We need a tiny linear stepper for the focus group of a new camera lens: a motor that turns its own screw, with our nut running on it. Two million a year. The body is to be 6 mm across, and everything except the tail must fit in 22 x 9.5 x 7.5 mm and weigh under 2 g. The lens carrier weighs 3 g, runs on its own guide rods and is sprung with 0.5 N away from the motor body. Its nut clips onto the screw from the side and is M1.6 x 0.3 right hand (screw to 6g), 2 mm long, 1.7 mm in radius, and travels 10 mm. I want 18 degrees a step, 1,000 steps a second, 0.2 mN·m running and 0.42 mN·m holding with cold coils. Supply is two phases at 5 V, 1.25 W with both on, at most half the time, in a dry lens at about 25 °C. We cut the current at rest, and focus mustn't creep. The screw can't have any end play, and the bare motor should survive a 1,000 g handling knock.

It sits on a flat land 2.6 mm from the screw's axis. The land has two 1.15 mm pins, 5.9 mm apart along the axis and 0.8 mm to one side of it. A low-head M2 screw (head 3.5 mm across, 0.6 high) goes level with the pin nearer the body, 3.2 mm to the other side. From 4 mm behind that pin the land drops away by 0.5 mm. Power comes in by a flexible tail with four solder pads at 1.1 mm pitch. It must reach 10 mm from the axis on the mounting side, through a 5.5 mm slot, and fold at R1.

We're a stamping, moulding and small-turning shop. We can't roll threads, and at this volume nobody picks shims or fits parts by eye.

The designer's answer:

**1. What the screw has to do**

One step of 18° on a 0.3 mm lead moves the nut 15 µm, and 1,000 steps/s is 15 mm/s at 3,000 rpm. The spring pulls the nut away from the body, so the working thrust always points to the screw's far end.

Moving 0.5 N takes 0.5 × 0.3 / 2π = 0.024 mN·m. Thread friction adds about 0.06 (coefficient 0.15 at 0.68 mm radius) and the greased end pivot about 0.07 (coefficient 0.1). With a little bearing drag I count 0.16 mN·m, inside the 0.2 asked for.

**2. One shaft, held at both ends**

The rotor sits directly on the screw. A separate screw would need a coupling and more bearings inside the same 22 mm.

The choice is where to carry it. With both bearings inside the can, about 4 mm apart, 0.03 mm of play would become about 0.03 × 13 / 4 = 0.1 mm at the free end. So a U-bracket carries a pivot at the far end and the can holds one bearing at the rear. The hole in the motor arm, 2.1 mm, only clears the screw.

The arms stand 13.0 mm apart. The pivot's flange takes 0.4, which leaves 12.6 mm for the nut's 12 mm path.

**3. Ten poles in a 6 mm can**

Two phases at 18° need 360 / (4 × 18) = 5 pole pairs. Round a 3.2 mm bore the poles are 1.0 mm apart, too close to wind each one. I use claw poles: one ring coil per phase magnetises ten claws, five from a drawn cup and five from an inner yoke.

- Both cups and both inner yokes are nickel-plated DC01, 0.25 mm thick.
- Each cup has a claw 9° off the terminals' direction, so turning one half over gives the 18° offset between phases. Both inner yokes are then the same piece.
- Each coil has 260 turns of 0.045 mm wire and 40 ohms: 0.125 A, 32.5 ampere-turns and 0.63 W.
- The coils are self-bonded, without bobbins. A bobbin with 0.2 mm walls would take about 45% of the 0.675 x 1.85 mm winding section.

**4. A magnet long enough to face every claw**

Holding 0.42 mN·m needs 0.42 / (1.41 × 5 × 32.5) = 1.83 µWb a phase. Over five claw faces of about 1.2 mm² that is 0.31 T, and in their roots (5 × 1.3 × 0.25 mm²) 1.13 T, which mild steel carries.

I choose a polar-oriented sintered neodymium ring of 1.25 T, 2.9 mm in diameter, with a 0.15 mm air gap. A bonded ring of about 0.7 T would give little more than half the torque.

The magnet is 4.3 mm long and reaches both cups' knees. With plain ends it would leave the rear bearing almost no bore. The rear end is therefore recessed by 0.6 mm for the bearing's boss. The front end has the same recess, which takes the screw's shoulder, so the magnet goes on either way round. That gives 0.68 mm of parallel bore on a 0.77 mm journal.

**5. No end play, and no shims**

A hard 1 mm ball in the screw's end runs in a 90° cone in the far arm. A 0.1 mm leaf spring on the rear face pushes the shaft into it with about 0.82 N (4.9 N/mm over 0.17 mm, an estimate to be tested).

The stamped and welded lengths scatter by about 0.13 mm. At that rate this is 0.64 N, too much for the preload. So the far arm is bent to a gauge after its bearing is in, which should hold the preload within 0.2 N.

In a 1,000 g knock the 0.35 g rotor pushes with 3.4 N. After 0.1 mm the magnet's recess stops on the bearing's boss, before the spring takes a set: 1,080 MPa against a yield of 1,350.

**6. Holding with the current off**

The lead angle is atan(0.3 / (π × 1.36)) = 4°, so thread friction above about 0.06 locks the nut. Even without friction, 0.5 N gives only 0.024 mN·m, against an estimated magnetic detent of 0.07.

**7. The bracket and the lens's land**

The bracket is 0.6 mm plated steel. At about 0.5 g it fits the mass limit, and steel can be laser-welded to the cup, which aluminium can't.

- With the axis at 2.6 mm, the web's inner face is 2.0 mm away and clears the nut by 0.3. The M2 head clears it by about 0.3 too.
- A 1.2 mm round hole and a 1.2 x 1.8 slot take the pins.
- Preload and thrust reach 1.5 N. At the far arm's 4 mm root that is 1.5 × 2.3 / 0.24 = 14 MPa; a 1,000 g knock makes it 41, against a yield of 140.
- The can stands 0.4 mm below the mounting face, inside the land's 0.5 mm relief.

**8. Getting 0.045 mm wire out to the lens**

Four bronze pins stand in a moulded block glued on the yokes' tabs. The coil ends are wrapped round the pins under the tail and dip-soldered. The tail is a single-layer polyimide circuit, 0.12 mm thick under its copper, with a 2.15 mm neck and a 4.9 mm end. The terminals lean 20° toward the web.

**9. How each piece is made**

- Bracket, yokes and spring: progressive dies. A forming die then curves the yokes' claws to the bore.
- Cups: blanked and drawn. The side window is two square cuts, one for each cam punch.
- Pins: blanked from bronze strip, tumbled and tinned.
- Screw: turned from 304 stainless bar. With no thread roller, the thread is cut on a lathe, running on the same centre hole that later takes the ball.
- Both bearings and the terminal block: moulded PPS-GF40, since the motor is too hot for acetal. Crush ribs take the press fits, and the rear bore is drilled and reamed.
- Tail: etched, covered, tinned and cut by a maker of flexible circuits, since you don't etch.
- Also bought: magnet, ball, wire, polyimide washers and solder.

**10. Order of assembly**

1. Mould the block over its pins; wind and varnish the coils.
2. Weld the yokes back to back; glue on washers, coils and block; wrap and dip the wire ends.
3. Weld the front cup to the bracket, its two pips in the arm's holes.
4. Add the wound yokes and rear cup; weld the seam on a mandrel through the bore and the far arm's hole.
5. Press in the tip bearing from inside and set the arm in the gauge.
6. Glue ball and magnet to the screw, and feed it in from the rear.
7. Press in the rear bearing; weld on the spring.
8. Solder the tail.

The motor is welded shut. Service means one M2 screw, four pads and a new motor.

**11. Check against the brief**

- Size: met. 19.95 x 8.5 x 6.8 mm in 22 x 9.5 x 7.5, the length and the 6.8 including the tail's head; body 6.0 mm.
- Mass: about 1.5 g by estimate, under 2; to be weighed.
- Travel and thread: met. The nut has 0.6 mm to spare in all. It clips on from the open side, and the screw's 1.36 mm pitch diameter is mid-6g.
- Step: met, 18°.
- Speed and running torque: to be tested. Reaching full speed within one step adds about 0.04 mN·m to the 0.16, which uses up the rated 0.2, so a short ramp is wise.
- Holding torque, cold: to be tested. At 100 °C the current falls and so does the torque, to about 0.3 mN·m.
- Power: met at the nominal 40 ohms, 2 × 5² / 40 = 1.25 W cold, with nothing to spare for a coil of low resistance. That stays open: your bridges must limit each phase to 0.125 A, since a winding of more than 40 ohms would hold less than 0.42 mN·m.
- Half-time duty: to be tested. I expect coils near 100 °C.
- Creep with the current off: the load can't cause it, by the sums above. At switch-off the detent may still pull the rotor by up to half a step, 7.5 µm; to be tested. If it does, each move must end where the detent rests.
- End play: to be tested. Preload should stay above 0.6 N.
- Handling knock: to be tested. It covers the bare motor only. In a dropped lens the 3 g carrier would put 29 N on the screw, so the lens needs its own stop.
- Mounting and the tail's reach: met. The can clears the land's relief by only 0.1 mm, and the pads lie about 11.5 mm from the axis. The 4.9 mm end passes the 5.5 mm slot. Still open is the slot's place: the tail's 5.1 mm head reaches 0.7 mm below the relief's floor, so the slot must be centred on it, 3.2 mm behind the can's front. The R1 fold is to be tested.
- Two million a year: to be proven. Thread cutting is the slow step; its cycle time, and so the number of lathes, must be worked out.

Weak spots: detent torque may exceed 0.07 with a strong magnet; the claws' taper must then change. Glass in the PPS may wear the greased journal and pivot; if a test over your lens's life shows it, the bearings need a PTFE-filled grade. Worst-case offsets use about 0.10 of the 0.15 mm air gap. Only solder holds the tail; it needs a dot of epoxy on the block's rib, not in the model yet.

design.py (build123d, millimetres) builds the pieces and their assembly, and ends with product, the parts list, where each made piece names the folder of its shop programs. Its other words: bodies: what moves as one, the first standing still; joins: how the copies of a body hold; joints: a tree, each at 0 in the pose drawn; flexible: thin and springy; cables: drawn only; order: each copy with the way it comes from, and how far; show: about six seconds of the product at work; stands: false if it is held, hung or bolted down; mounted: what a wall, door or bench holds; part_of: the larger machine; in_place: wound, tied or threaded where it sits; yearly: how many are made in a year; spec: the ratings, loads, sizes and flows of such a product; drives: what moves each axis; tools: tool points with their payload; tolerances: datums, sizes and fits that matter, by piece.

FILE: design.py
"""Micro lead-screw stepper motor: 6 mm claw-pole can, two phases, 18 degrees a step, M1.6 x 0.3 screw in a U-bracket."""

from math import ceil, cos, radians, sin, sqrt, tan

from build123d import *


# Can: two cups of nickel-plated strip, rim to rim, each with five claws bent in from its floor.
# Stator pieces have z along the shaft and y toward the terminals.
CAN_D = 6.0
CUP_L = 2.55
IRON_T = 0.25  # sheet of the cups and yokes
CUP_CORNER = 0.5
WINDOW_TURN, WINDOW_EDGE = 45, 0.53
NOTCH_EDGE = -0.62  # the rim is stepped from here to the window, for the inner yoke's ear
WELD_D = 0.7  # half-round gap in each rim, at whose ends laser spots take both cups and both inner yokes
WELD_COUNT, WELD_PITCH = 5, 50
TERMINAL_LEAN = 20  # from upright, toward the web
CAN_R, CAN_L = CAN_D / 2, 2 * CUP_L
CUP_FLAT_R = CAN_R - CUP_CORNER
WELD_ANGLES = [270 - WINDOW_TURN + (k - (WELD_COUNT - 1) / 2) * WELD_PITCH for k in range(WELD_COUNT)]

# Claws: five on each cup and inner yoke, curved to the bore
CLAWS = 5
STEP = 360 / (4 * CLAWS)
STATOR_BORE = 3.2
CLAW_H, CLAW_SHOULDER, CLAW_ROOT_W, CLAW_TIP_W = 1.55, 0.85, 1.3, 0.35
CLAW_BEND = IRON_T / 2
RELIEF_D = 4.2  # between the claws' roots
CLAW_KNEE = IRON_T + CLAW_BEND
CLAW_FOOT = STATOR_BORE / 2 + CLAW_KNEE
OUTER_CLAW_ANGLE = 90 - STEP / 2  # turning the second half over sets it one step from the first
INNER_CLAW_ANGLE = 180 - OUTER_CLAW_ANGLE - 2 * STEP
CUP_CLAW_ANGLE = OUTER_CLAW_ANGLE - WINDOW_TURN

# Inner yokes: back to back, each with its pip in the other's hole; their rims are the cups' pilots, and their ears clock the cups
INNER_YOKE_D, RIM_CHAMFER = 5.46, 0.08
EAR_Y, EAR_PLAY = 2.55, 0.02
TAB_W, TAB_Y, TAB_CHAMFER = 1.1, 3.5, 0.15  # carries the terminal block
PIP_H, PIP_CHAMFER = 0.15, 0.04  # half sheared
YOKE_PIP_D, YOKE_PIP_PLAY, YOKE_PIP_AT = 0.45, 0.02, 1.8

# The front cup's floor has two pips for the bracket: one in the side slot, one in a round hole
CUP_PIP_D, CUP_PIP_PLAY, CUP_PIP_AT = 0.6, 0.05, 2.1
CUP_PIP_ANGLES = (-TERMINAL_LEAN, OUTER_CLAW_ANGLE + 180)

# Coils: self-bonded, with no bobbin, under a 0.02 coat of varnish; 9 layers of 0.06 over the enamel fill 82% of the section
COIL_BORE, COIL_D, COIL_L = 3.85, 5.2, 1.85
WIRE_D, COIL_TURNS, COIL_OHMS = 0.045, 260, 40
WASHER_BORE, WASHER_D, WASHER_T = 4.0, 5.3, 0.05

# Terminal block: glued on the inner yokes' tabs, standing on their ears and arched over the coils; the flex tail lies on its rib
BLOCK_W, BLOCK_L, BLOCK_Y1, BLOCK_ARCH_R, BLOCK_EDGE_R = 3.3, 3.2, 3.55, 2.75, 0.1
SEAT_L, SEAT_SHIFT = 0.8, 0.2
GLUE_GAP = 0.02
PIN_W = 0.4
PIN_FOOT_W, PIN_FOOT_H = 0.7, 0.35
PIN_Y0, PIN_Y1 = 2.9, 4.55
PINS_Z, PIN_PITCH_X, PIN_PITCH_Z = 3.2, 2.1, 2.3

# Bracket, of nickel-plated strip: x across the web, y along the shaft from the can's face, z up from the mounting face
BRACKET_T, BRACKET_BEND = 0.6, 0.3
AXIS_H = 2.6
SPAN = 13.0  # between the arms
MOTOR_ARM_R, TIP_ARM_R = CAN_R, 2.0
MOTOR_HOLE_D, TIP_HOLE_D = 2.1, 1.6
SIDE_SLOT_L, SIDE_SLOT_AT = 0.9, 2.0
PIP_HOLE_D = CUP_PIP_D + CUP_PIP_PLAY
WEB_EDGE = 2.3
LOBE_R, LOBE_X, LOBE_Y = 2.3, 3.2, -4.4
FIXING_HOLE_D = 2.2  # M2 clearance, ISO 273 fine
DOWEL_D, DOWEL_X, DOWEL_Y = 1.2, -0.8, LOBE_Y
SLOT_L, SLOT_Y = 1.8, -10.3
CARRIER_Y = (-8.6, -11.8)  # mismatch notches, either side of the strip's carrier
MISMATCH_D, MISMATCH_DEPTH = 0.7, 0.1
EDGE_R = 0.3
BRACKET_KNEE = BRACKET_T + BRACKET_BEND
TIP_ARM_Y = -BRACKET_T - SPAN
WEB_Y0, WEB_Y1 = TIP_ARM_Y - BRACKET_T + BRACKET_KNEE, -BRACKET_KNEE

# Tip bearing
TIP_PRESS = 0.09  # taken by its ribs
TIP_SPIGOT_D, RIB_R, RIBS = TIP_HOLE_D + 0.02, 0.12, 6
TIP_FLANGE_D, TIP_FLANGE_T = 2.2, 0.4
PIVOT_SEAT_D, PIVOT_GUIDE = 1.1, 0.1  # a 90 degree cone behind a short bore, which keeps the ball in under a knock
LEAD_IN = 0.1

# Rear bearing: a thin plate, pressed into the rear cup's floor until its shoulder meets the claws' knees.
# It leaves the claws' bore to the magnet, and its boss reaches into the magnet's recess
BEARING_BORE, BORE_LEAD_IN, REAR_PRESS = 0.8, 0.07, 0.09
REAR_PLATE_T, BOSS_FILLET = 0.25, 0.15
LOBE_PLAY, LOBE_L = 0.03, 0.3  # five lobes between the claws key it, and lie under the spring plate
REAR_RIB_D, REAR_RIB_W, REAR_RIB_SPREAD = RELIEF_D + REAR_PRESS, 0.15, 11  # two crush ribs on each lobe's rim take the fit
REAR_RIB_L = LOBE_L - LEAD_IN
REAR_RIB_ANGLES = [2 * STEP + side * REAR_RIB_SPREAD for side in (-1, 1)]
STOP_D, STOP_GAP = 1.8, 0.1  # the boss on which the magnet stops, before the spring takes a set
DISH_D, DISH_FLOOR_D, DISH_DEPTH = 2.1, 1.1, 0.15
PEG_D, PEG_PLAY, PEG_AT = (0.4, 0.55), 0.04, 1.75  # unlike, so that the spring plate goes on one way only

# Spring plate: ring and tongue bend together at 4.9 N/mm, 0.17 in all, for 0.82 N on the shaft's end.
# At the rotor's stop it carries 1.3 N and 1,080 MPa, in strip that yields at 1,350
SPRING_T, SPRING_D, SPRING_WINDOW_D, SPRING_HEEL_X = 0.1, 5.0, 3.9, 1.0
TONGUE_W, TONGUE_ROOT_R, HEEL_R = 0.8, 0.75, 0.4
TONGUE_BEND_AT, TONGUE_BEND_R = 0.85, 0.4
TONGUE_ANGLE, TONGUE_FREE = 3, 11

# Rotor: z along the shaft from the can's face
SCREW_D, LEAD = 1.6, 0.3  # M1.6 x 0.3 - 6g, right hand, for the host's nut: ISO 68-1 form, at the fine lead that lens drives use
CREST_D, THREAD_DEPTH, THREAD_ROOT_W = 1.55, 0.18, 0.05  # pitch diameter 1.36, in the middle of the class; cut and tumbled, not rolled
THREAD_CHAMFER = 0.2
JOURNAL_D = BEARING_BORE - 0.03
BALL_D, CENTRE_D = 1.0, 1.06  # the pivot is a hard ball in the 60 degree centre hole from which the thread is made, so that the two run true
END_R = 0.6
MAGNET_D, MAGNET_L = 2.9, 4.3  # faces the claws of both cups up to their knees
RECESS_D, RECESS_DEPTH, RECESS_DRAFT = 2.0, 0.6, 15  # alike in both ends, for the screw's shoulder and the rear bearing's boss
GLUE_GROOVE_W, GLUE_GROOVE_D = 0.4, 0.69
MAGNET_Z = CUP_L - MAGNET_L / 2
RECESS_Z = MAGNET_Z + RECESS_DEPTH
STOP_DEPTH = RECESS_Z - STOP_GAP
SEAT_Z = TIP_ARM_Y + TIP_FLANGE_T
BALL_Z = SEAT_Z - PIVOT_GUIDE - PIVOT_SEAT_D / 2 + BALL_D / sqrt(2)
CENTRE_Z = BALL_Z + BALL_D / 2 / sin(radians(30))
THREAD_Z0, THREAD_Z1 = CENTRE_Z - CENTRE_D / 2 / tan(radians(30)), RECESS_Z
SHAFT_END_Z = CAN_L - TONGUE_BEND_AT * tan(radians(TONGUE_ANGLE)) - END_R * (1 / cos(radians(TONGUE_ANGLE)) - 1)

# Flex tail: soft copper between a polyimide base and cover, so that it folds at R1. x runs from the middle of the pins toward the pads, y along the shaft
FLEX_T, FLEX_Y = 0.12, 3.85
HEAD_X0, HEAD_X1, HEAD_W, HEAD_R, HEAD_SHOULDER_R = -2.5, 2.6, 5.1, 0.7, 1.1
NECK_W, NECK_R = 2.15, 0.5
END_X0, END_X1, END_W = 8.6, 11.5, 4.9
END_REAR_R, END_FRONT_R, END_CORNER_R = 0.7, 0.85, 0.3
LAND_D, OVAL_LAND_W, LAND_HOLE_D = 1.4, 1.1, 0.7
TRACK_W, TRACK_GAP, COPPER_T = 0.13, 0.205, 0.03
COPPER_MARGIN, FIELD_R = 0.52, 0.3
PAD_PITCH, PAD_L, PAD_W, PAD_NOTCH_D = 1.1, 1.2, 0.55, 0.4
SOLDER_H, SOLDER_TOP_D = 0.45, 0.68
PAD_Y = [(1.5 - k) * PAD_PITCH for k in range(4)]
LANE_Y = [(1.5 - k) * (TRACK_W + TRACK_GAP) for k in range(4)]
LANDS = [(x * PIN_PITCH_X / 2, y * PIN_PITCH_Z / 2) for y in (1, -1) for x in (-1, 1)]  # rear coil, then front coil
LAND_W = [LAND_D, OVAL_LAND_W, LAND_D, LAND_D]

ON_FLOOR = (Align.CENTER, Align.CENTER, Align.MIN)

# Outlines are corners (x, y) or (x, y, radius).
WEB_UPPER_EDGE = [
    (TIP_ARM_R, WEB_Y0), (WEB_EDGE, WEB_Y0 + 0.3, EDGE_R),
    (WEB_EDGE, LOBE_Y - LOBE_R, EDGE_R), (LOBE_X + LOBE_R, LOBE_Y - LOBE_R, LOBE_R - 0.01), (LOBE_X + LOBE_R, LOBE_Y + LOBE_R, LOBE_R - 0.01),
    (WEB_EDGE, LOBE_Y + LOBE_R, EDGE_R), (WEB_EDGE, WEB_Y1 - 0.35, EDGE_R), (MOTOR_ARM_R, WEB_Y1 - 0.35, EDGE_R), (MOTOR_ARM_R, WEB_Y1)]
WEB_LOWER_EDGE = [(-MOTOR_ARM_R, WEB_Y1), (-MOTOR_ARM_R, WEB_Y0 + 1.05, 2 * EDGE_R), (-TIP_ARM_R, WEB_Y0)]
MISMATCH_AT = [(x, y) for x in (WEB_EDGE + MISMATCH_D / 2 - MISMATCH_DEPTH, -MOTOR_ARM_R - MISMATCH_D / 2 + MISMATCH_DEPTH) for y in CARRIER_Y]
FLEX_OUTLINE = [
    (HEAD_X0, -HEAD_W / 2, HEAD_R), (HEAD_X1, -HEAD_W / 2, HEAD_R), (HEAD_X1, -NECK_W / 2, NECK_R), (END_X0, -NECK_W / 2, NECK_R),
    (END_X0, -END_W / 2, END_FRONT_R), (END_X1, -END_W / 2, END_CORNER_R), (END_X1, END_W / 2, END_CORNER_R), (END_X0, END_W / 2, END_REAR_R),
    (END_X0, NECK_W / 2, NECK_R), (HEAD_X1, NECK_W / 2, HEAD_W / 2 - NECK_W / 2 - HEAD_SHOULDER_R - 0.02), (HEAD_X1, HEAD_W / 2, HEAD_SHOULDER_R), (HEAD_X0, HEAD_W / 2, HEAD_R)]
PIN_OUTLINE = [(PIN_W / 2, PIN_Y0), (PIN_W / 2, PIN_Y1), (-PIN_W / 2, PIN_Y1), (-PIN_W / 2, PIN_Y0 + PIN_FOOT_H),
               (PIN_W / 2 - PIN_FOOT_W, PIN_Y0 + PIN_FOOT_H), (PIN_W / 2 - PIN_FOOT_W, PIN_Y0)]


def outline(corners):
    """A face through corners, rounded where a radius is given."""
    with BuildSketch(mode=Mode.PRIVATE) as face:
        Polygon(*[corner[:2] for corner in corners], align=None)
        for x, y, *radius in corners:
            if radius:
                fillet(face.vertices().sort_by_distance((x, y, 0))[0], radius[0])
    return face.sketch


def turned(x, y, angle):
    """The point (x, y) turned about the origin."""
    return x * cos(radians(angle)) - y * sin(radians(angle)), x * sin(radians(angle)) + y * cos(radians(angle))


def flex_tracks():
    """The four tracks, each from its land through the neck to its pad. The first goes round behind the oval land."""
    (x0, y0), (x1, _) = LANDS[:2]
    behind, beside = (edge + TRACK_GAP + TRACK_W / 2 for edge in (y0 + OVAL_LAND_W / 2, x1 + LAND_D / 2))
    entries = [[(x + abs(y - lane), lane)] for (x, y), lane in zip(LANDS, LANE_Y)]
    entries[0] = [(x0 + behind - y0, behind), (beside - 0.48, behind), (beside, behind - 0.48), (beside, LANE_Y[0] + 0.3), (beside + 0.3, LANE_Y[0])]
    fans = [END_X0 + run for run in (0.35, 0.75, 0.75, 0.35)]
    return [[land, *entry, (fan, lane), (fan + abs(pad - lane), pad), (END_X1 - PAD_L + TRACK_W, pad)]
            for land, entry, fan, lane, pad in zip(LANDS, entries, fans, LANE_Y, PAD_Y)]


def flex_fields():
    """The copper round each land, which anchors it under the cover."""
    (x, y), split, side = LANDS[1], TRACK_GAP / 2, HEAD_W / 2 - COPPER_MARGIN
    left, right, below_lanes = HEAD_X0 + COPPER_MARGIN, HEAD_X1 - COPPER_MARGIN, LANE_Y[3] + TRACK_W / 2
    boxes = [(left, split, -split, side, FIELD_R), (split, split, x + LAND_D / 2, y + OVAL_LAND_W / 2, 2 * FIELD_R),
             (left, -side, -split, -split, FIELD_R), (split, -side, right, below_lanes, FIELD_R)]
    return [[(x0, y0, FIELD_R), (x1, y0, FIELD_R), (x1, y1, r), (x0, y1, FIELD_R)] for x0, y0, x1, y1, r in boxes]


def claw_angles(first):
    return [first + k * 360 / CLAWS for k in range(CLAWS)]


# The round hole for the front cup's second pip, from the screw's axis: across the web, and away from it
PIP_HOLE_AT = turned(0, CUP_PIP_AT, CUP_PIP_ANGLES[0] - CUP_PIP_ANGLES[1] + 360)
PEGS_AT = [turned(PEG_AT, 0, side * 2 * STEP) for side in (1, -1)]


def make_bracket():
    with BuildPart() as bracket:
        with BuildSketch():  # web
            add(outline(WEB_UPPER_EDGE + WEB_LOWER_EDGE))
            with Locations(*MISMATCH_AT):
                Circle(MISMATCH_D / 2, mode=Mode.SUBTRACT)
            with Locations((LOBE_X, LOBE_Y)):
                Circle(FIXING_HOLE_D / 2, mode=Mode.SUBTRACT)
            with Locations((DOWEL_X, DOWEL_Y)):
                Circle(DOWEL_D / 2, mode=Mode.SUBTRACT)
            with Locations((DOWEL_X, SLOT_Y)):
                SlotOverall(SLOT_L, DOWEL_D, rotation=90, mode=Mode.SUBTRACT)
        extrude(amount=BRACKET_T)
        for y, side, radius in ((WEB_Y1, Align.MIN, MOTOR_ARM_R), (WEB_Y0, Align.MAX, TIP_ARM_R)):  # bends
            with BuildSketch(Plane.YZ):
                with Locations((y, BRACKET_KNEE)):
                    Circle(BRACKET_KNEE)
                    Circle(BRACKET_BEND, mode=Mode.SUBTRACT)
                    Rectangle(BRACKET_KNEE, BRACKET_KNEE, align=(side, Align.MAX), mode=Mode.INTERSECT)
            extrude(amount=radius, both=True)
        for y, radius, hole in ((0, MOTOR_ARM_R, MOTOR_HOLE_D), (TIP_ARM_Y, TIP_ARM_R, TIP_HOLE_D)):  # arms
            with BuildSketch(Plane.XZ.offset(-y)):
                with Locations((0, AXIS_H)):
                    Circle(radius)
                    Rectangle(2 * radius, radius, align=(Align.CENTER, Align.MIN), mode=Mode.INTERSECT)
                    Rectangle(2 * radius, AXIS_H - BRACKET_KNEE, align=(Align.CENTER, Align.MAX))
                    Circle(hole / 2, mode=Mode.SUBTRACT)
            extrude(amount=BRACKET_T)
        with BuildSketch(Plane.XZ):  # for the front cup's pips
            with Locations((0, AXIS_H + SIDE_SLOT_AT)):
                SlotOverall(SIDE_SLOT_L, PIP_HOLE_D, rotation=90)
            with Locations((PIP_HOLE_AT[0], AXIS_H + PIP_HOLE_AT[1])):
                Circle(PIP_HOLE_D / 2)
        extrude(amount=BRACKET_T, mode=Mode.SUBTRACT)
    return bracket.part


def claw():
    """One pole claw on +x, bent up from its plate and curved to the bore."""
    bore, foot, root = STATOR_BORE / 2, RELIEF_D / 2 + LEAD_IN, CLAW_ROOT_W / 2
    section = outline([(bore, 0, CLAW_KNEE), (foot, 0), (foot, IRON_T), (bore + IRON_T, IRON_T, CLAW_BEND), (bore + IRON_T, CLAW_H), (bore, CLAW_H)])
    with BuildPart(mode=Mode.PRIVATE) as pole:
        revolve(Plane.YZ * section, Axis.Z)
        with BuildSketch(Plane.YZ):  # taper
            Polygon((-root, 0), (root, 0), (root, CLAW_SHOULDER), (CLAW_TIP_W / 2, CLAW_H), (-CLAW_TIP_W / 2, CLAW_H), (-root, CLAW_SHOULDER), align=None)
        extrude(amount=CAN_R, mode=Mode.INTERSECT)
    return pole.part


def pole_hole(diameter, first_claw):
    """The opening in a plate: a round hole, lanced on to the claws' roots."""
    with BuildSketch(mode=Mode.PRIVATE) as hole:
        with PolarLocations(0, CLAWS, first_claw):
            Rectangle(CAN_R, CLAW_ROOT_W, align=(Align.MIN, Align.CENTER))
        Circle(RELIEF_D / 2, mode=Mode.INTERSECT)
        Circle(diameter / 2)
    return hole.sketch


def pip(diameter):
    """The peg that a half shear puts under a plate."""
    with BuildPart(mode=Mode.PRIVATE) as peg:
        Cylinder(diameter / 2, PIP_H, align=(Align.CENTER, Align.CENTER, Align.MAX))
        chamfer(peg.edges().sort_by(Axis.Z)[0], PIP_CHAMFER)
    return peg.part


def drawn_cup(hole_d, pip_angles):
    """A cup with its claws and pips, before its wall is cut."""
    pole, peg = claw(), pip(CUP_PIP_D)
    with BuildPart(mode=Mode.PRIVATE) as cup:
        Cylinder(CAN_R, CUP_L, align=ON_FLOOR)
        fillet(cup.edges().sort_by(Axis.Z)[0], CUP_CORNER)
        offset(amount=-IRON_T, openings=cup.faces().sort_by(Axis.Z)[-1])
        extrude(pole_hole(hole_d, CUP_CLAW_ANGLE), IRON_T, dir=(0, 0, 1), mode=Mode.SUBTRACT)
        with PolarLocations(0, CLAWS, CUP_CLAW_ANGLE):
            add(pole)
        for angle in pip_angles:
            with PolarLocations(CUP_PIP_AT, 1, angle - WINDOW_TURN):
                add(peg)
                with Locations((0, 0, IRON_T - PIP_H)):
                    Cylinder(CUP_PIP_D / 2, PIP_H, align=ON_FLOOR, mode=Mode.SUBTRACT)
    return cup.part


def windowed_cup(hole_d, pip_angles=()):
    """The window lies between +x and +y, so that a cam punch on each of these cuts one half of it."""
    drawn = drawn_cup(hole_d, pip_angles)
    with BuildPart() as cup:
        add(drawn)
        for edge, z in ((WINDOW_EDGE, IRON_T), (NOTCH_EDGE, CUP_L - IRON_T)):  # window, and the notches beside it
            with BuildSketch(Plane.XY.offset(z)):
                with Locations((edge, edge)):
                    Rectangle(CAN_D, CAN_D, align=Align.MIN)
                Circle(RELIEF_D / 2, mode=Mode.SUBTRACT)
            extrude(amount=CUP_L, mode=Mode.SUBTRACT)
        with Locations(Rot(0, 0, -WINDOW_TURN) * Pos(0, EAR_Y)):
            Box(CAN_D, CAN_D, CAN_L, align=(Align.CENTER, Align.MIN, Align.CENTER), mode=Mode.SUBTRACT)
        with Locations((0, 0, CUP_L)):
            with PolarLocations(CAN_R, WELD_COUNT, WELD_ANGLES[0], WELD_COUNT * WELD_PITCH):
                Cylinder(WELD_D / 2, 4 * IRON_T, rotation=(0, 90, 0), mode=Mode.SUBTRACT)
    return cup.part


def make_front_cup():
    """Its floor reaches the bore between the claws, as a land for the pips and welds."""
    return windowed_cup(STATOR_BORE, CUP_PIP_ANGLES)


def make_rear_cup():
    """Its floor is open between the claws, for the rear bearing's lobes."""
    return windowed_cup(RELIEF_D)


def make_inner_yoke():
    """A ring with five claws, an ear on +y that lies in the cup's notches, and a tab on the ear."""
    pole, peg = claw(), pip(YOKE_PIP_D)
    with BuildPart() as yoke:
        Cylinder(INNER_YOKE_D / 2, IRON_T, align=ON_FLOOR)
        chamfer(yoke.edges().sort_by(Axis.Z)[-1], RIM_CHAMFER)
        with BuildSketch():  # ear
            with Locations(Rot(0, 0, WINDOW_TURN) * Pos(NOTCH_EDGE + EAR_PLAY, NOTCH_EDGE + EAR_PLAY)):
                Rectangle(CAN_D, CAN_D, align=Align.MIN)
            Circle(CAN_R, mode=Mode.INTERSECT)
        extrude(amount=IRON_T)
        split(bisect_by=Plane.XZ.offset(-EAR_Y))
        with BuildSketch() as tab:
            Rectangle(TAB_W, TAB_Y, align=(Align.CENTER, Align.MIN))
            chamfer(tab.vertices().group_by(Axis.Y)[-1], TAB_CHAMFER)
        extrude(amount=IRON_T)
        Hole(RELIEF_D / 2)
        with PolarLocations(0, CLAWS, INNER_CLAW_ANGLE):
            add(pole)
        with Locations((YOKE_PIP_AT, YOKE_PIP_AT)):
            add(peg)
            with Locations((0, 0, IRON_T - PIP_H)):
                Cylinder(YOKE_PIP_D / 2, PIP_H, align=ON_FLOOR, mode=Mode.SUBTRACT)
        with Locations((-YOKE_PIP_AT, YOKE_PIP_AT)):
            Hole((YOKE_PIP_D + YOKE_PIP_PLAY) / 2)
    return yoke.part


def make_terminal_pin():
    with BuildPart() as pin:
        with BuildSketch():
            Polygon(*PIN_OUTLINE, align=None)
        extrude(amount=PIN_W)
    return pin.part


TURNED_OVER = Rot(0, 180, 0)
PIN_PLACES = [Pos(x * PIN_PITCH_X / 2, 0, PINS_Z + z * PIN_PITCH_Z / 2) * Rot(0, -90 * z, 0) * Pos(0, 0, -PIN_W / 2) for z in (-1, 1) for x in (1, -1)]


def make_terminal_block():
    """Drawn in its place on the stator. The pins' feet point toward its middle."""
    pin = make_terminal_pin()
    upright = (Align.CENTER, Align.MIN, Align.CENTER)
    with BuildPart() as block:
        with Locations((0, EAR_Y, PINS_Z)):
            Box(BLOCK_W, BLOCK_Y1 - EAR_Y, BLOCK_L, align=upright)
        fillet(block.edges().filter_by(Axis.X).group_by(Axis.Y)[-1], BLOCK_EDGE_R)  # the coils' ends pass over these
        Cylinder(BLOCK_ARCH_R, CAN_L, align=ON_FLOOR, mode=Mode.SUBTRACT)
        with Locations((0, BLOCK_Y1, PINS_Z + SEAT_SHIFT)):  # rib, with room beside it for the wire's wraps
            Box(BLOCK_W, FLEX_Y - BLOCK_Y1, SEAT_L, align=upright)
        with BuildSketch(Plane.XZ):  # slot for the tabs
            with Locations((0, CUP_L)):
                Rectangle(TAB_W + 2 * GLUE_GAP, 2 * IRON_T + 2 * GLUE_GAP)
        extrude(amount=-FLEX_Y, mode=Mode.SUBTRACT)
        with Locations(*PIN_PLACES):
            add(pin, mode=Mode.SUBTRACT)
    return block.part


def make_coil():
    with BuildPart() as coil:
        Cylinder(COIL_D / 2, COIL_L, align=ON_FLOOR)
        Hole(COIL_BORE / 2)
        fillet(coil.edges().filter_by(GeomType.CIRCLE), WIRE_D)
    return coil.part


def make_insulating_washer():
    with BuildPart() as washer:
        Cylinder(WASHER_D / 2, WASHER_T, align=ON_FLOOR)
        Hole(WASHER_BORE / 2)
    return washer.part


def make_tip_bearing():
    spigot, flange, seat, face = TIP_SPIGOT_D / 2, TIP_FLANGE_D / 2, PIVOT_SEAT_D / 2, BRACKET_T + TIP_FLANGE_T
    with BuildPart() as bearing:
        with BuildSketch(Plane.XZ):
            Polygon((0, 0), (spigot - LEAD_IN / 2, 0), (spigot, LEAD_IN / 2), (spigot, BRACKET_T), (flange, BRACKET_T), (flange, face),
                    (seat + LEAD_IN / 2, face), (seat, face - LEAD_IN / 2), (seat, face - PIVOT_GUIDE), (0, face - PIVOT_GUIDE - seat), align=None)
        revolve(axis=Axis.Z)
        with Locations((0, 0, 2 * LEAD_IN)):
            with PolarLocations((TIP_HOLE_D + TIP_PRESS) / 2 - RIB_R, RIBS):  # crush ribs, each with its lead-in
                Cylinder(RIB_R, BRACKET_T - 2 * LEAD_IN, align=ON_FLOOR)
                Cone(RIB_R / 3, RIB_R, 1.5 * LEAD_IN, align=(Align.CENTER, Align.CENTER, Align.MAX))
    return bearing.part


def make_rear_bearing():
    """Its rear face, z = 0, lies flush with the can's; a claw stands on +x, and the spring's tongue lies in the dish."""
    bore, mouth, stop, crest = BEARING_BORE / 2, BEARING_BORE / 2 + BORE_LEAD_IN, STOP_D / 2, REAR_RIB_D / 2
    knee, rim = CLAW_FOOT + CLAW_KNEE * (1 - sqrt(2)), LEAD_IN / 2  # the shoulder is a 45 degree cone that touches the knees
    boss_root = stop + (STOP_DEPTH - REAR_PLATE_T) * tan(radians(RECESS_DRAFT))
    section = outline([(bore, DISH_DEPTH), (DISH_FLOOR_D / 2, DISH_DEPTH), (DISH_D / 2, 0), (knee - rim, 0), (knee - rim, rim), (knee - REAR_PLATE_T, REAR_PLATE_T),
                       (boss_root, REAR_PLATE_T, BOSS_FILLET), (stop, STOP_DEPTH), (mouth, STOP_DEPTH), (bore, STOP_DEPTH - BORE_LEAD_IN)])
    with BuildPart() as bearing:
        with BuildSketch():  # lobes
            Circle(RELIEF_D / 2 - LOBE_PLAY)
            with PolarLocations(0, CLAWS):
                Rectangle(CAN_R, CLAW_ROOT_W + 2 * LOBE_PLAY, align=(Align.MIN, Align.CENTER), mode=Mode.SUBTRACT)
            for angle in REAR_RIB_ANGLES:  # crush ribs
                with PolarLocations(RELIEF_D / 2, CLAWS, angle):
                    Rectangle(2 * REAR_RIB_W, REAR_RIB_W)
            Circle(crest, mode=Mode.INTERSECT)
            Circle(MAGNET_D / 2 + LEAD_IN, mode=Mode.SUBTRACT)
        extrude(amount=LOBE_L)
        with BuildSketch(Plane.XZ):
            Polygon((crest, REAR_RIB_L), (crest, LOBE_L), (crest - LEAD_IN, LOBE_L), align=None)
        revolve(axis=Axis.Z, mode=Mode.SUBTRACT)  # their lead-in
        revolve(Plane.XZ * section, Axis.Z)  # plate and boss
        for at, d in zip(PEGS_AT, PEG_D):
            with Locations(at):
                add(pip(d))
    return bearing.part


def spring_window():
    """The opening between the ring, its heel and the tongue."""
    with BuildSketch(mode=Mode.PRIVATE) as window:
        Circle(SPRING_WINDOW_D / 2)
        with Locations((SPRING_HEEL_X, 0)):
            Rectangle(SPRING_D, SPRING_D, align=(Align.MIN, Align.CENTER), mode=Mode.SUBTRACT)
        fillet(window.vertices().group_by(Axis.X)[-1], HEEL_R)
        Rectangle(SPRING_D, TONGUE_W, align=(Align.MAX, Align.CENTER), mode=Mode.SUBTRACT)
        Circle(TONGUE_W / 2, mode=Mode.SUBTRACT)
        fillet(window.vertices().sort_by(Axis.X)[:2], TONGUE_ROOT_R)
    return window.sketch


def make_spring_plate():
    """The tongue is drawn as it sits, bent up toward the shaft; the heel lies on the rear bearing's pegs."""
    window = spring_window()
    rise, reach = (TONGUE_BEND_AT + TONGUE_W) * tan(radians(TONGUE_ANGLE)), SPRING_WINDOW_D / 2 - TONGUE_ROOT_R
    tongue = outline([(-reach, 0), (-TONGUE_BEND_AT, 0, TONGUE_BEND_R + SPRING_T), (TONGUE_W, rise),
                      (TONGUE_W, rise + SPRING_T), (-TONGUE_BEND_AT, SPRING_T, TONGUE_BEND_R), (-reach, SPRING_T)])
    with BuildPart() as plate:
        Cylinder(SPRING_D / 2, SPRING_T, align=ON_FLOOR)  # the ring's slight bow under load is left out
        with Locations((-reach, 0, 0)):
            Box(reach + TONGUE_W, TONGUE_W + 2 * TONGUE_ROOT_R, SPRING_T, align=(Align.MIN, Align.CENTER, Align.MIN), mode=Mode.SUBTRACT)
        extrude(Plane.XZ * tongue, TONGUE_W / 2 + TONGUE_ROOT_R, both=True)
        extrude(window, BRACKET_T, both=True, mode=Mode.SUBTRACT)
        for at, d in zip(PEGS_AT, PEG_D):
            with Locations(at):
                Hole((d + PEG_PLAY) / 2)
    return plate.part


def make_lead_screw():
    crest, root, journal = CREST_D / 2, CREST_D / 2 - THREAD_DEPTH, JOURNAL_D / 2
    crown = END_R - sqrt(END_R**2 - journal**2)
    flank = (THREAD_DEPTH + 0.02) * tan(radians(30)) + THREAD_ROOT_W / 2
    with BuildPart(mode=Mode.PRIVATE) as groove:  # one turn
        with BuildSketch(Plane.XZ):
            Polygon((root, THREAD_ROOT_W / 2), (root, -THREAD_ROOT_W / 2), (crest + 0.02, -flank), (crest + 0.02, flank), align=None)
        sweep(path=Edge.make_helix(LEAD, LEAD, root), is_frenet=True)
    with BuildPart() as screw:
        with BuildSketch(Plane.XZ):
            with BuildLine():
                Polyline((0, SHAFT_END_Z), (0, CENTRE_Z), (CENTRE_D / 2, THREAD_Z0), (crest - THREAD_CHAMFER, THREAD_Z0), (crest, THREAD_Z0 + THREAD_CHAMFER),
                         (crest, THREAD_Z1 - THREAD_CHAMFER), (crest - THREAD_CHAMFER, THREAD_Z1), (journal, THREAD_Z1), (journal, SHAFT_END_Z - crown))
                RadiusArc((journal, SHAFT_END_Z - crown), (0, SHAFT_END_Z), -END_R)
            make_face()
        revolve(axis=Axis.Z)
        with BuildSketch(Plane.XY.offset(CUP_L)):  # holds the magnet's glue
            Circle(journal + LEAD_IN)
            Circle(GLUE_GROOVE_D / 2, mode=Mode.SUBTRACT)
        extrude(amount=GLUE_GROOVE_W / 2, both=True, mode=Mode.SUBTRACT)
        with Locations(*[(0, 0, THREAD_Z0 + k * LEAD) for k in range(-1, ceil((THREAD_Z1 - THREAD_Z0) / LEAD) + 1)]):
            add(groove.part, mode=Mode.SUBTRACT)
    return screw.part


def make_pivot_ball():
    with BuildPart() as ball:
        Sphere(BALL_D / 2)
    return ball.part


def make_magnet():
    with BuildPart() as magnet:
        Cylinder(MAGNET_D / 2, MAGNET_L, align=ON_FLOOR)
        with Locations(Location(), Pos(0, 0, MAGNET_L) * TURNED_OVER):  # recesses
            Cone(RECESS_D / 2 + RECESS_DEPTH * tan(radians(RECESS_DRAFT)), RECESS_D / 2, RECESS_DEPTH, align=ON_FLOOR, mode=Mode.SUBTRACT)
        Hole(BEARING_BORE / 2)
        rims = magnet.edges().filter_by(GeomType.CIRCLE).group_by(SortBy.RADIUS)
        chamfer(rims[0] + rims[-1], LEAD_IN / 2)
    return magnet.part


def make_flex_tail():
    """A flexible circuit with one layer of copper; drawn straight, as it is made."""
    with BuildPart() as flex:
        with BuildSketch():
            add(outline(FLEX_OUTLINE))
        extrude(amount=FLEX_T)
        with BuildSketch(Plane.XY.offset(FLEX_T)):  # tracks, fields and pads stand proud
            for field in flex_fields():
                add(outline(field))
            for track in flex_tracks():
                add(Face(Wire.make_polygon(track, close=False).offset_2d(TRACK_W / 2)))
            with Locations(*[(END_X1 - PAD_L / 2, y) for y in PAD_Y]):
                Rectangle(PAD_L, PAD_W)
            for land, width in zip(LANDS, LAND_W):
                with Locations(land):
                    Ellipse(LAND_D / 2, width / 2, mode=Mode.SUBTRACT)
        extrude(amount=COPPER_T)
        with Locations(*LANDS):
            Hole(LAND_HOLE_D / 2)
        with Locations(*[(END_X1, y) for y in PAD_Y]):
            Hole(PAD_NOTCH_D / 2)
    return flex.part


def solder_cone(width):
    with BuildPart() as cone:
        with BuildSketch(Plane.XY.offset(FLEX_T)):
            Ellipse(LAND_D / 2, width / 2)
        with BuildSketch(Plane.XY.offset(FLEX_T + SOLDER_H)):
            Circle(SOLDER_TOP_D / 2)
        loft()
        Cylinder(SOLDER_TOP_D / 2, FLEX_T, align=ON_FLOOR)
        Box(PIN_W, PIN_W, 4 * SOLDER_H, mode=Mode.SUBTRACT)
    return cone.part


def make_solder_fillet():
    return solder_cone(LAND_D)


def make_oval_solder_fillet():
    return solder_cone(OVAL_LAND_W)


# The shaft lies along y, its tip toward -y.
SHAFT = Location((0, 0, CAN_R), (-90, 0, 0))
STATOR = SHAFT * Rot(0, 0, 180 + TERMINAL_LEAN)
HALVES = [STATOR * Pos(0, 0, CUP_L) * turn for turn in (TURNED_OVER, Location())]  # from the middle toward the front, and toward the rear
REAR_FACE = STATOR * Pos(0, 0, CAN_L) * TURNED_OVER
REAR_SEAT = REAR_FACE * Rot(0, 0, claw_angles(OUTER_CLAW_ANGLE)[2])
FLEX = Location((0, PINS_Z, CAN_R), (0, TERMINAL_LEAN, 0)) * Pos(0, 0, FLEX_Y)

if __name__ == "__main__":
    inner_yoke, washer, coil = make_inner_yoke(), make_insulating_washer(), make_coil()
    pin, solder = make_terminal_pin(), make_solder_fillet()
    assembly = Compound(children=[
        Location((AXIS_H, 0, CAN_R), (0, -90, 0)) * make_bracket(),  # Bracket-1
        STATOR * Rot(0, 0, WINDOW_TURN) * make_front_cup(),  # Front cup-1
        REAR_FACE * Rot(0, 0, WINDOW_TURN) * make_rear_cup(),  # Rear cup-1
        *[half * inner_yoke for half in HALVES],  # Inner yoke
        *[half * Pos(0, 0, IRON_T) * washer for half in HALVES],  # Insulating washer
        *[half * Pos(0, 0, IRON_T + WASHER_T) * coil for half in HALVES],  # Stator coil
        STATOR * make_terminal_block(),  # Terminal block-1
        *[STATOR * place * pin for place in PIN_PLACES],  # Terminal pin
        SHAFT * Pos(0, 0, TIP_ARM_Y - BRACKET_T) * make_tip_bearing(),  # Tip bearing-1
        SHAFT * make_lead_screw(),  # Lead screw-1
        SHAFT * Pos(0, 0, BALL_Z) * make_pivot_ball(),  # Pivot ball-1
        SHAFT * Pos(0, 0, MAGNET_Z) * make_magnet(),  # Rotor magnet-1
        REAR_SEAT * make_rear_bearing(),  # Rear bearing-1
        REAR_SEAT * Pos(0, 0, -SPRING_T) * make_spring_plate(),  # Spring plate-1
        FLEX * make_flex_tail(),  # Flex tail-1
        *[FLEX * Pos(LANDS[k]) * solder for k in (2, 3, 0)],  # Solder fillet
        FLEX * Pos(LANDS[1]) * make_oval_solder_fillet(),  # Oval solder fillet-1
    ])


def coil_lead(end, side, start):
    """One end of a coil: from its rim up the end of the terminal block, twice round its pin, and dip soldered there."""
    x, z, reach = PIN_PITCH_X / 2, PIN_PITCH_Z / 2, PIN_W / sqrt(2) + WIRE_D
    rim = end * (CUP_L - PINS_Z) + IRON_T + WASHER_T + COIL_L - 2 * WIRE_D
    face, top = BLOCK_L / 2 + WIRE_D, sqrt((COIL_D + WIRE_D) ** 2 / 4 - start**2)
    way = [((start, top, rim), (0, 0.2, 1 if rim < face else -1)), ((PIN_W, BLOCK_ARCH_R, face), (0, 1, 0)), ((PIN_W + 0.1, BLOCK_Y1, face), (0.3, 1, -0.3))]
    for k in range(8):
        (u, v), (du, dv) = turned(0, reach, -90 * k), turned(1, 0, -90 * k)
        way.append(((x + u, BLOCK_Y1 + WIRE_D * (1.5 + k / 4), z + v), (du, 0, dv)))
    way.append(((x, BLOCK_Y1 + WIRE_D * 3.5, z + PIN_W / 2), (1, 0, -0.3)))
    place = STATOR * Pos(0, 0, PINS_Z)
    return {"d": WIRE_D, "finish": "copper", "through": [
        ["frame", list((place * Pos(side * a, b, end * c)).position), list((place * Pos(side * p, q, end * r)).position - place.position)] for (a, b, c), (p, q, r) in way]}


REAR, FRONT = [0, 1, 0], [0, -1, 0]
SOLDER = ["Solder fillet-1", "Solder fillet-2", "Solder fillet-3", "Oval solder fillet-1"]
UP_THE_PINS = [sin(radians(TERMINAL_LEAN)), 0, cos(radians(TERMINAL_LEAN))]
CUP_FLOOR, CLAW_FACE = [0, -CUP_FLAT_R + LEAD_IN, 0], [*turned(STATOR_BORE / 2, 0, CUP_CLAW_ANGLE), CLAW_SHOULDER]
CUP_FEATURES = [{"at": CLAW_FACE, "size": [-0.015, 0.015]}, {"at": [*turned(CAN_R - IRON_T / 2, 0, WELD_ANGLES[1] + WELD_PITCH / 2), CUP_L], "place": 0.08}]

product = {
    "name": "Micro lead-screw stepper motor, 6 mm",
    "yearly": 2000000,
    "pieces": {
        # Bracket, cups and inner yokes are of DC01 strip that is bought nickel plated
        "Bracket": {"folder": "bracket", "material": "steel DC01", "finish": "nickel steel"},
        "Front cup": {"folder": "front_cup", "material": "steel DC01", "finish": "nickel steel"},
        "Rear cup": {"folder": "rear_cup", "material": "steel DC01", "finish": "nickel steel"},
        "Inner yoke": {"folder": "inner_yoke", "material": "steel DC01", "finish": "nickel steel"},
        "Insulating washer": {"bought": f"polyimide film washer {WASHER_BORE} x {WASHER_D} x {WASHER_T}", "material": "polyimide", "finish": "#c8741e plastic", "grams": 0.001},
        # Wound here on a mandrel, bonded by hot air and dipped in polyimide varnish; drawn as one ring
        "Stator coil": {"bought": f"self-bonding solderable copper wire {WIRE_D} mm, class 180, {COIL_TURNS} turns, {COIL_OHMS} ohm, 5 V", "material": "copper", "finish": "copper", "grams": 0.06},
        "Terminal block": {"folder": "terminal_block", "material": "PPS-GF40", "finish": "black plastic"},
        "Terminal pin": {"folder": "terminal_pin", "material": "phosphor bronze", "finish": "tin"},
        "Tip bearing": {"folder": "tip_bearing", "material": "PPS-GF40", "finish": "black plastic"},
        "Lead screw": {"folder": "lead_screw", "material": "stainless steel 304", "finish": "stainless steel"},
        "Pivot ball": {"bought": f"BALL {BALL_D:g}"},
        # Pressed with its recesses in a ten-pole field, so that its grain runs from pole to pole; ground to its length and between the recesses' floors within 0.03; 1.25 T, good to 150 C
        "Rotor magnet": {"bought": f"polar-oriented sintered neodymium ring magnet {MAGNET_D} x {BEARING_BORE} x {MAGNET_L}, ends recessed {RECESS_D} x {RECESS_DEPTH}, 10 poles, grade 38SH, epoxy coated", "material": "neodymium", "finish": "dark grey paint", "grams": 0.17},
        "Rear bearing": {"folder": "rear_bearing", "material": "PPS-GF40", "finish": "black plastic"},
        "Spring plate": {"folder": "spring_plate", "material": "stainless spring steel 301", "finish": "stainless steel", "flexible": True},
        "Flex tail": {"folder": "flex_tail", "material": "copper-clad polyimide", "finish": "#c8741e plastic"},
        # The solder melts at 217 C; the wraps are first dipped in it at 380 C, which takes the enamel off
        "Solder fillet": {"bought": "solder SAC305", "material": "tin", "finish": "tin", "grams": 0.003},
        "Oval solder fillet": {"bought": "solder SAC305, small dose", "material": "tin", "finish": "tin", "grams": 0.002},
    },
    "bodies": {"frame": ["Bracket-1"], "rotor": ["Lead screw-1", "Pivot ball-1", "Rotor magnet-1"]},
    "joins": [
        ["Inner yoke-2", "Inner yoke-1", "weld"], ["Front cup-1", "Bracket-1", "weld"],  # pulsed laser spots, with the pips in their holes
        # Pulsed laser spots round the seam, with a mandrel through the bore and the tip arm's hole
        ["Rear cup-1", "Front cup-1", "weld"], ["Inner yoke-1", "Front cup-1", "weld"], ["Inner yoke-2", "Rear cup-1", "weld"],
        ["Spring plate-1", "Rear cup-1", "weld"],  # three laser spots 54 degrees apart on the heel; the tongue's root stays free
        ["Tip bearing-1", "Bracket-1", "press"], ["Rear bearing-1", "Rear cup-1", "press"],
        ["Rotor magnet-1", "Lead screw-1", "glue"], ["Pivot ball-1", "Lead screw-1", "glue"],  # all glue is heat-curing epoxy, good to 180 C
        *[[a, b, "glue"] for k in (1, 2) for a, b in ((f"Insulating washer-{k}", f"Inner yoke-{k}"), (f"Stator coil-{k}", f"Insulating washer-{k}"), ("Terminal block-1", f"Inner yoke-{k}"))],
        *[["Terminal block-1", f"Terminal pin-{k}", "overmould"] for k in range(1, 5)],
        *[[joint, other, "solder"] for k, joint in enumerate(SOLDER, 1) for other in (f"Terminal pin-{k}", "Flex tail-1")],
    ],
    "joints": [{"name": "screw", "type": "hinge", "on": "frame", "moves": "rotor", "at": [0, 0, CAN_R], "axis": REAR}],
    # Both phases on: 32 ampere-turns each hold 0.42 mN m. A thrust of 0.5 N takes 0.16 mN m with the friction of nut and bearings;
    # 1,000 steps a second are 15 mm/s, and the lead angle of 4 degrees locks the nut when the current is off.
    "drives": [{"joint": "screw", "by": ["Inner yoke-1", "Rotor magnet-1"], "rated": 0.0002, "peak": 0.00042, "speed": 1000 * STEP, "brake": False}],
    # Supply: one 5 V rail, switched and limited by two H-bridges in the host; 0.125 A a phase, 0.25 A with both on.
    # On half of the time, the coils reach about 100 C in still air of 25 C; left on, they settle at 150 C with the can at 135 C and the tip arm at 110 C, which every piece bears.
    # Phase A, front coil: the two front pads of the flex tail, their tracks, pins 1 and 2, and the first two leads.
    # Phase B, rear coil: the two rear pads, their tracks, pins 3 and 4, and the last two leads.
    # No brake, encoder or sensor: the host counts steps, and stops the motor by switching its bridges off.
    "cables": [coil_lead(end, side, start) for end in (-1, 1) for side, start in ((1, PIN_W / 4), (-1, PIN_W))],
    "order": [
        {"group": "terminals", "steps": [
            {"put": [f"Terminal pin-{k}" for k in range(1, 5)]},
            {"put": ["Terminal block-1"], "in_place": "poured"}]},  # injection moulded over its pins
        {"group": "wound yokes", "steps": [
            {"put": ["Inner yoke-1"]}, {"put": ["Inner yoke-2"], "from": REAR, "travel": 3},
            *[{"put": [f"{piece}-{k}"], "from": way, "travel": 4} for k, way in ((1, FRONT), (2, REAR)) for piece in ("Insulating washer", "Stator coil")],
            {"put": ["@terminals"], "from": UP_THE_PINS, "travel": 3}]},  # then the coils' ends are wrapped and dipped
        {"group": "rotor", "steps": [{"put": ["Lead screw-1"]}, {"put": ["Pivot ball-1"], "from": FRONT, "travel": 2}, {"put": ["Rotor magnet-1"], "from": REAR, "travel": 6}]},
        {"put": ["Bracket-1"]},
        *[{"put": [copy], "from": REAR, "travel": 6} for copy in ("Front cup-1", "@wound yokes", "Rear cup-1")],
        # With its bearing in, the tip arm is bent in a gauge, by 4 degrees at most, until the seat lies within 0.03 of its distance from the can's rear face.
        # With the rotor's lengths in their bands, that holds the spring's preload to 0.2 N either way, and the magnet clear of its stop.
        {"put": ["Tip bearing-1"], "path": [[0, 2, 0], [-6, 0, 0]]},
        {"put": ["@rotor"], "from": REAR, "travel": 20},  # with a spot of grease on each end, which is not drawn
        {"put": ["Rear bearing-1"], "from": REAR, "travel": 3},
        {"put": ["Spring plate-1"], "from": REAR, "travel": 3},
        {"put": ["Flex tail-1"], "from": UP_THE_PINS, "travel": 3},
        {"put": SOLDER, "in_place": "poured"},  # soldered on the pins
    ],
    # The span and the cups' depths leave 0.13 either way, which setting the tip arm takes out; the rear cup's opening and the ribs centre the rotor.
    # The screw's shoulder and crown are cut in one chucking, each within 0.02 of its distance from the ball's seat.
    "tolerances": {
        "Bracket": {"datums": [[0, 0, BRACKET_KNEE + IRON_T], [0, LOBE_Y, 0]], "features": [{"at": [0, TIP_ARM_Y, BRACKET_KNEE + IRON_T], "place": 0.07}]},
        "Front cup": {"datums": [CUP_FLOOR], "features": CUP_FEATURES},
        "Rear cup": {"datums": [CUP_FLOOR, CLAW_FACE], "features": [
            *CUP_FEATURES, {"at": [*turned(RELIEF_D / 2, 0, CUP_CLAW_ANGLE + 2 * STEP), IRON_T / 2], "size": [-0.02, 0.02], "position": 0.07}]},
        "Rear bearing": {"features": [
            {"at": [*turned(REAR_RIB_D / 2, 0, REAR_RIB_ANGLES[0]), REAR_RIB_L / 2], "size": [-0.04, 0.04]},
            {"at": [STOP_D / 2 - LEAD_IN, 0, STOP_DEPTH], "place": 0.04}, {"at": [MAGNET_D / 2 - LEAD_IN, 0, REAR_PLATE_T], "place": 0.04}]},
        "Lead screw": {"features": [{"at": [JOURNAL_D / 2 + LEAD_IN, 0, THREAD_Z1], "place": 0.02}]},
    },
    "show": [{"move": {"screw": 1080}, "seconds": 3, "steady": True}, {"move": {"screw": 0}, "seconds": 3, "steady": True}],
    "tools": [{"on": "Lead screw-1", "at": [0, TIP_ARM_Y / 2, CAN_R], "payload_kg": 0.003}],
    "stands": False, "mounted": ["Bracket-1"], "part_of": "camera lens",
    "spec": {"grams": 1.5, "volts": 5, "watts": 1.25,  # the mass is an estimate; the power is for both phases, cold
             "loads": [{"on": "Lead screw-1", "newtons": 0.5, "way": FRONT}]},  # the host's spring presses its nut toward the tip
}
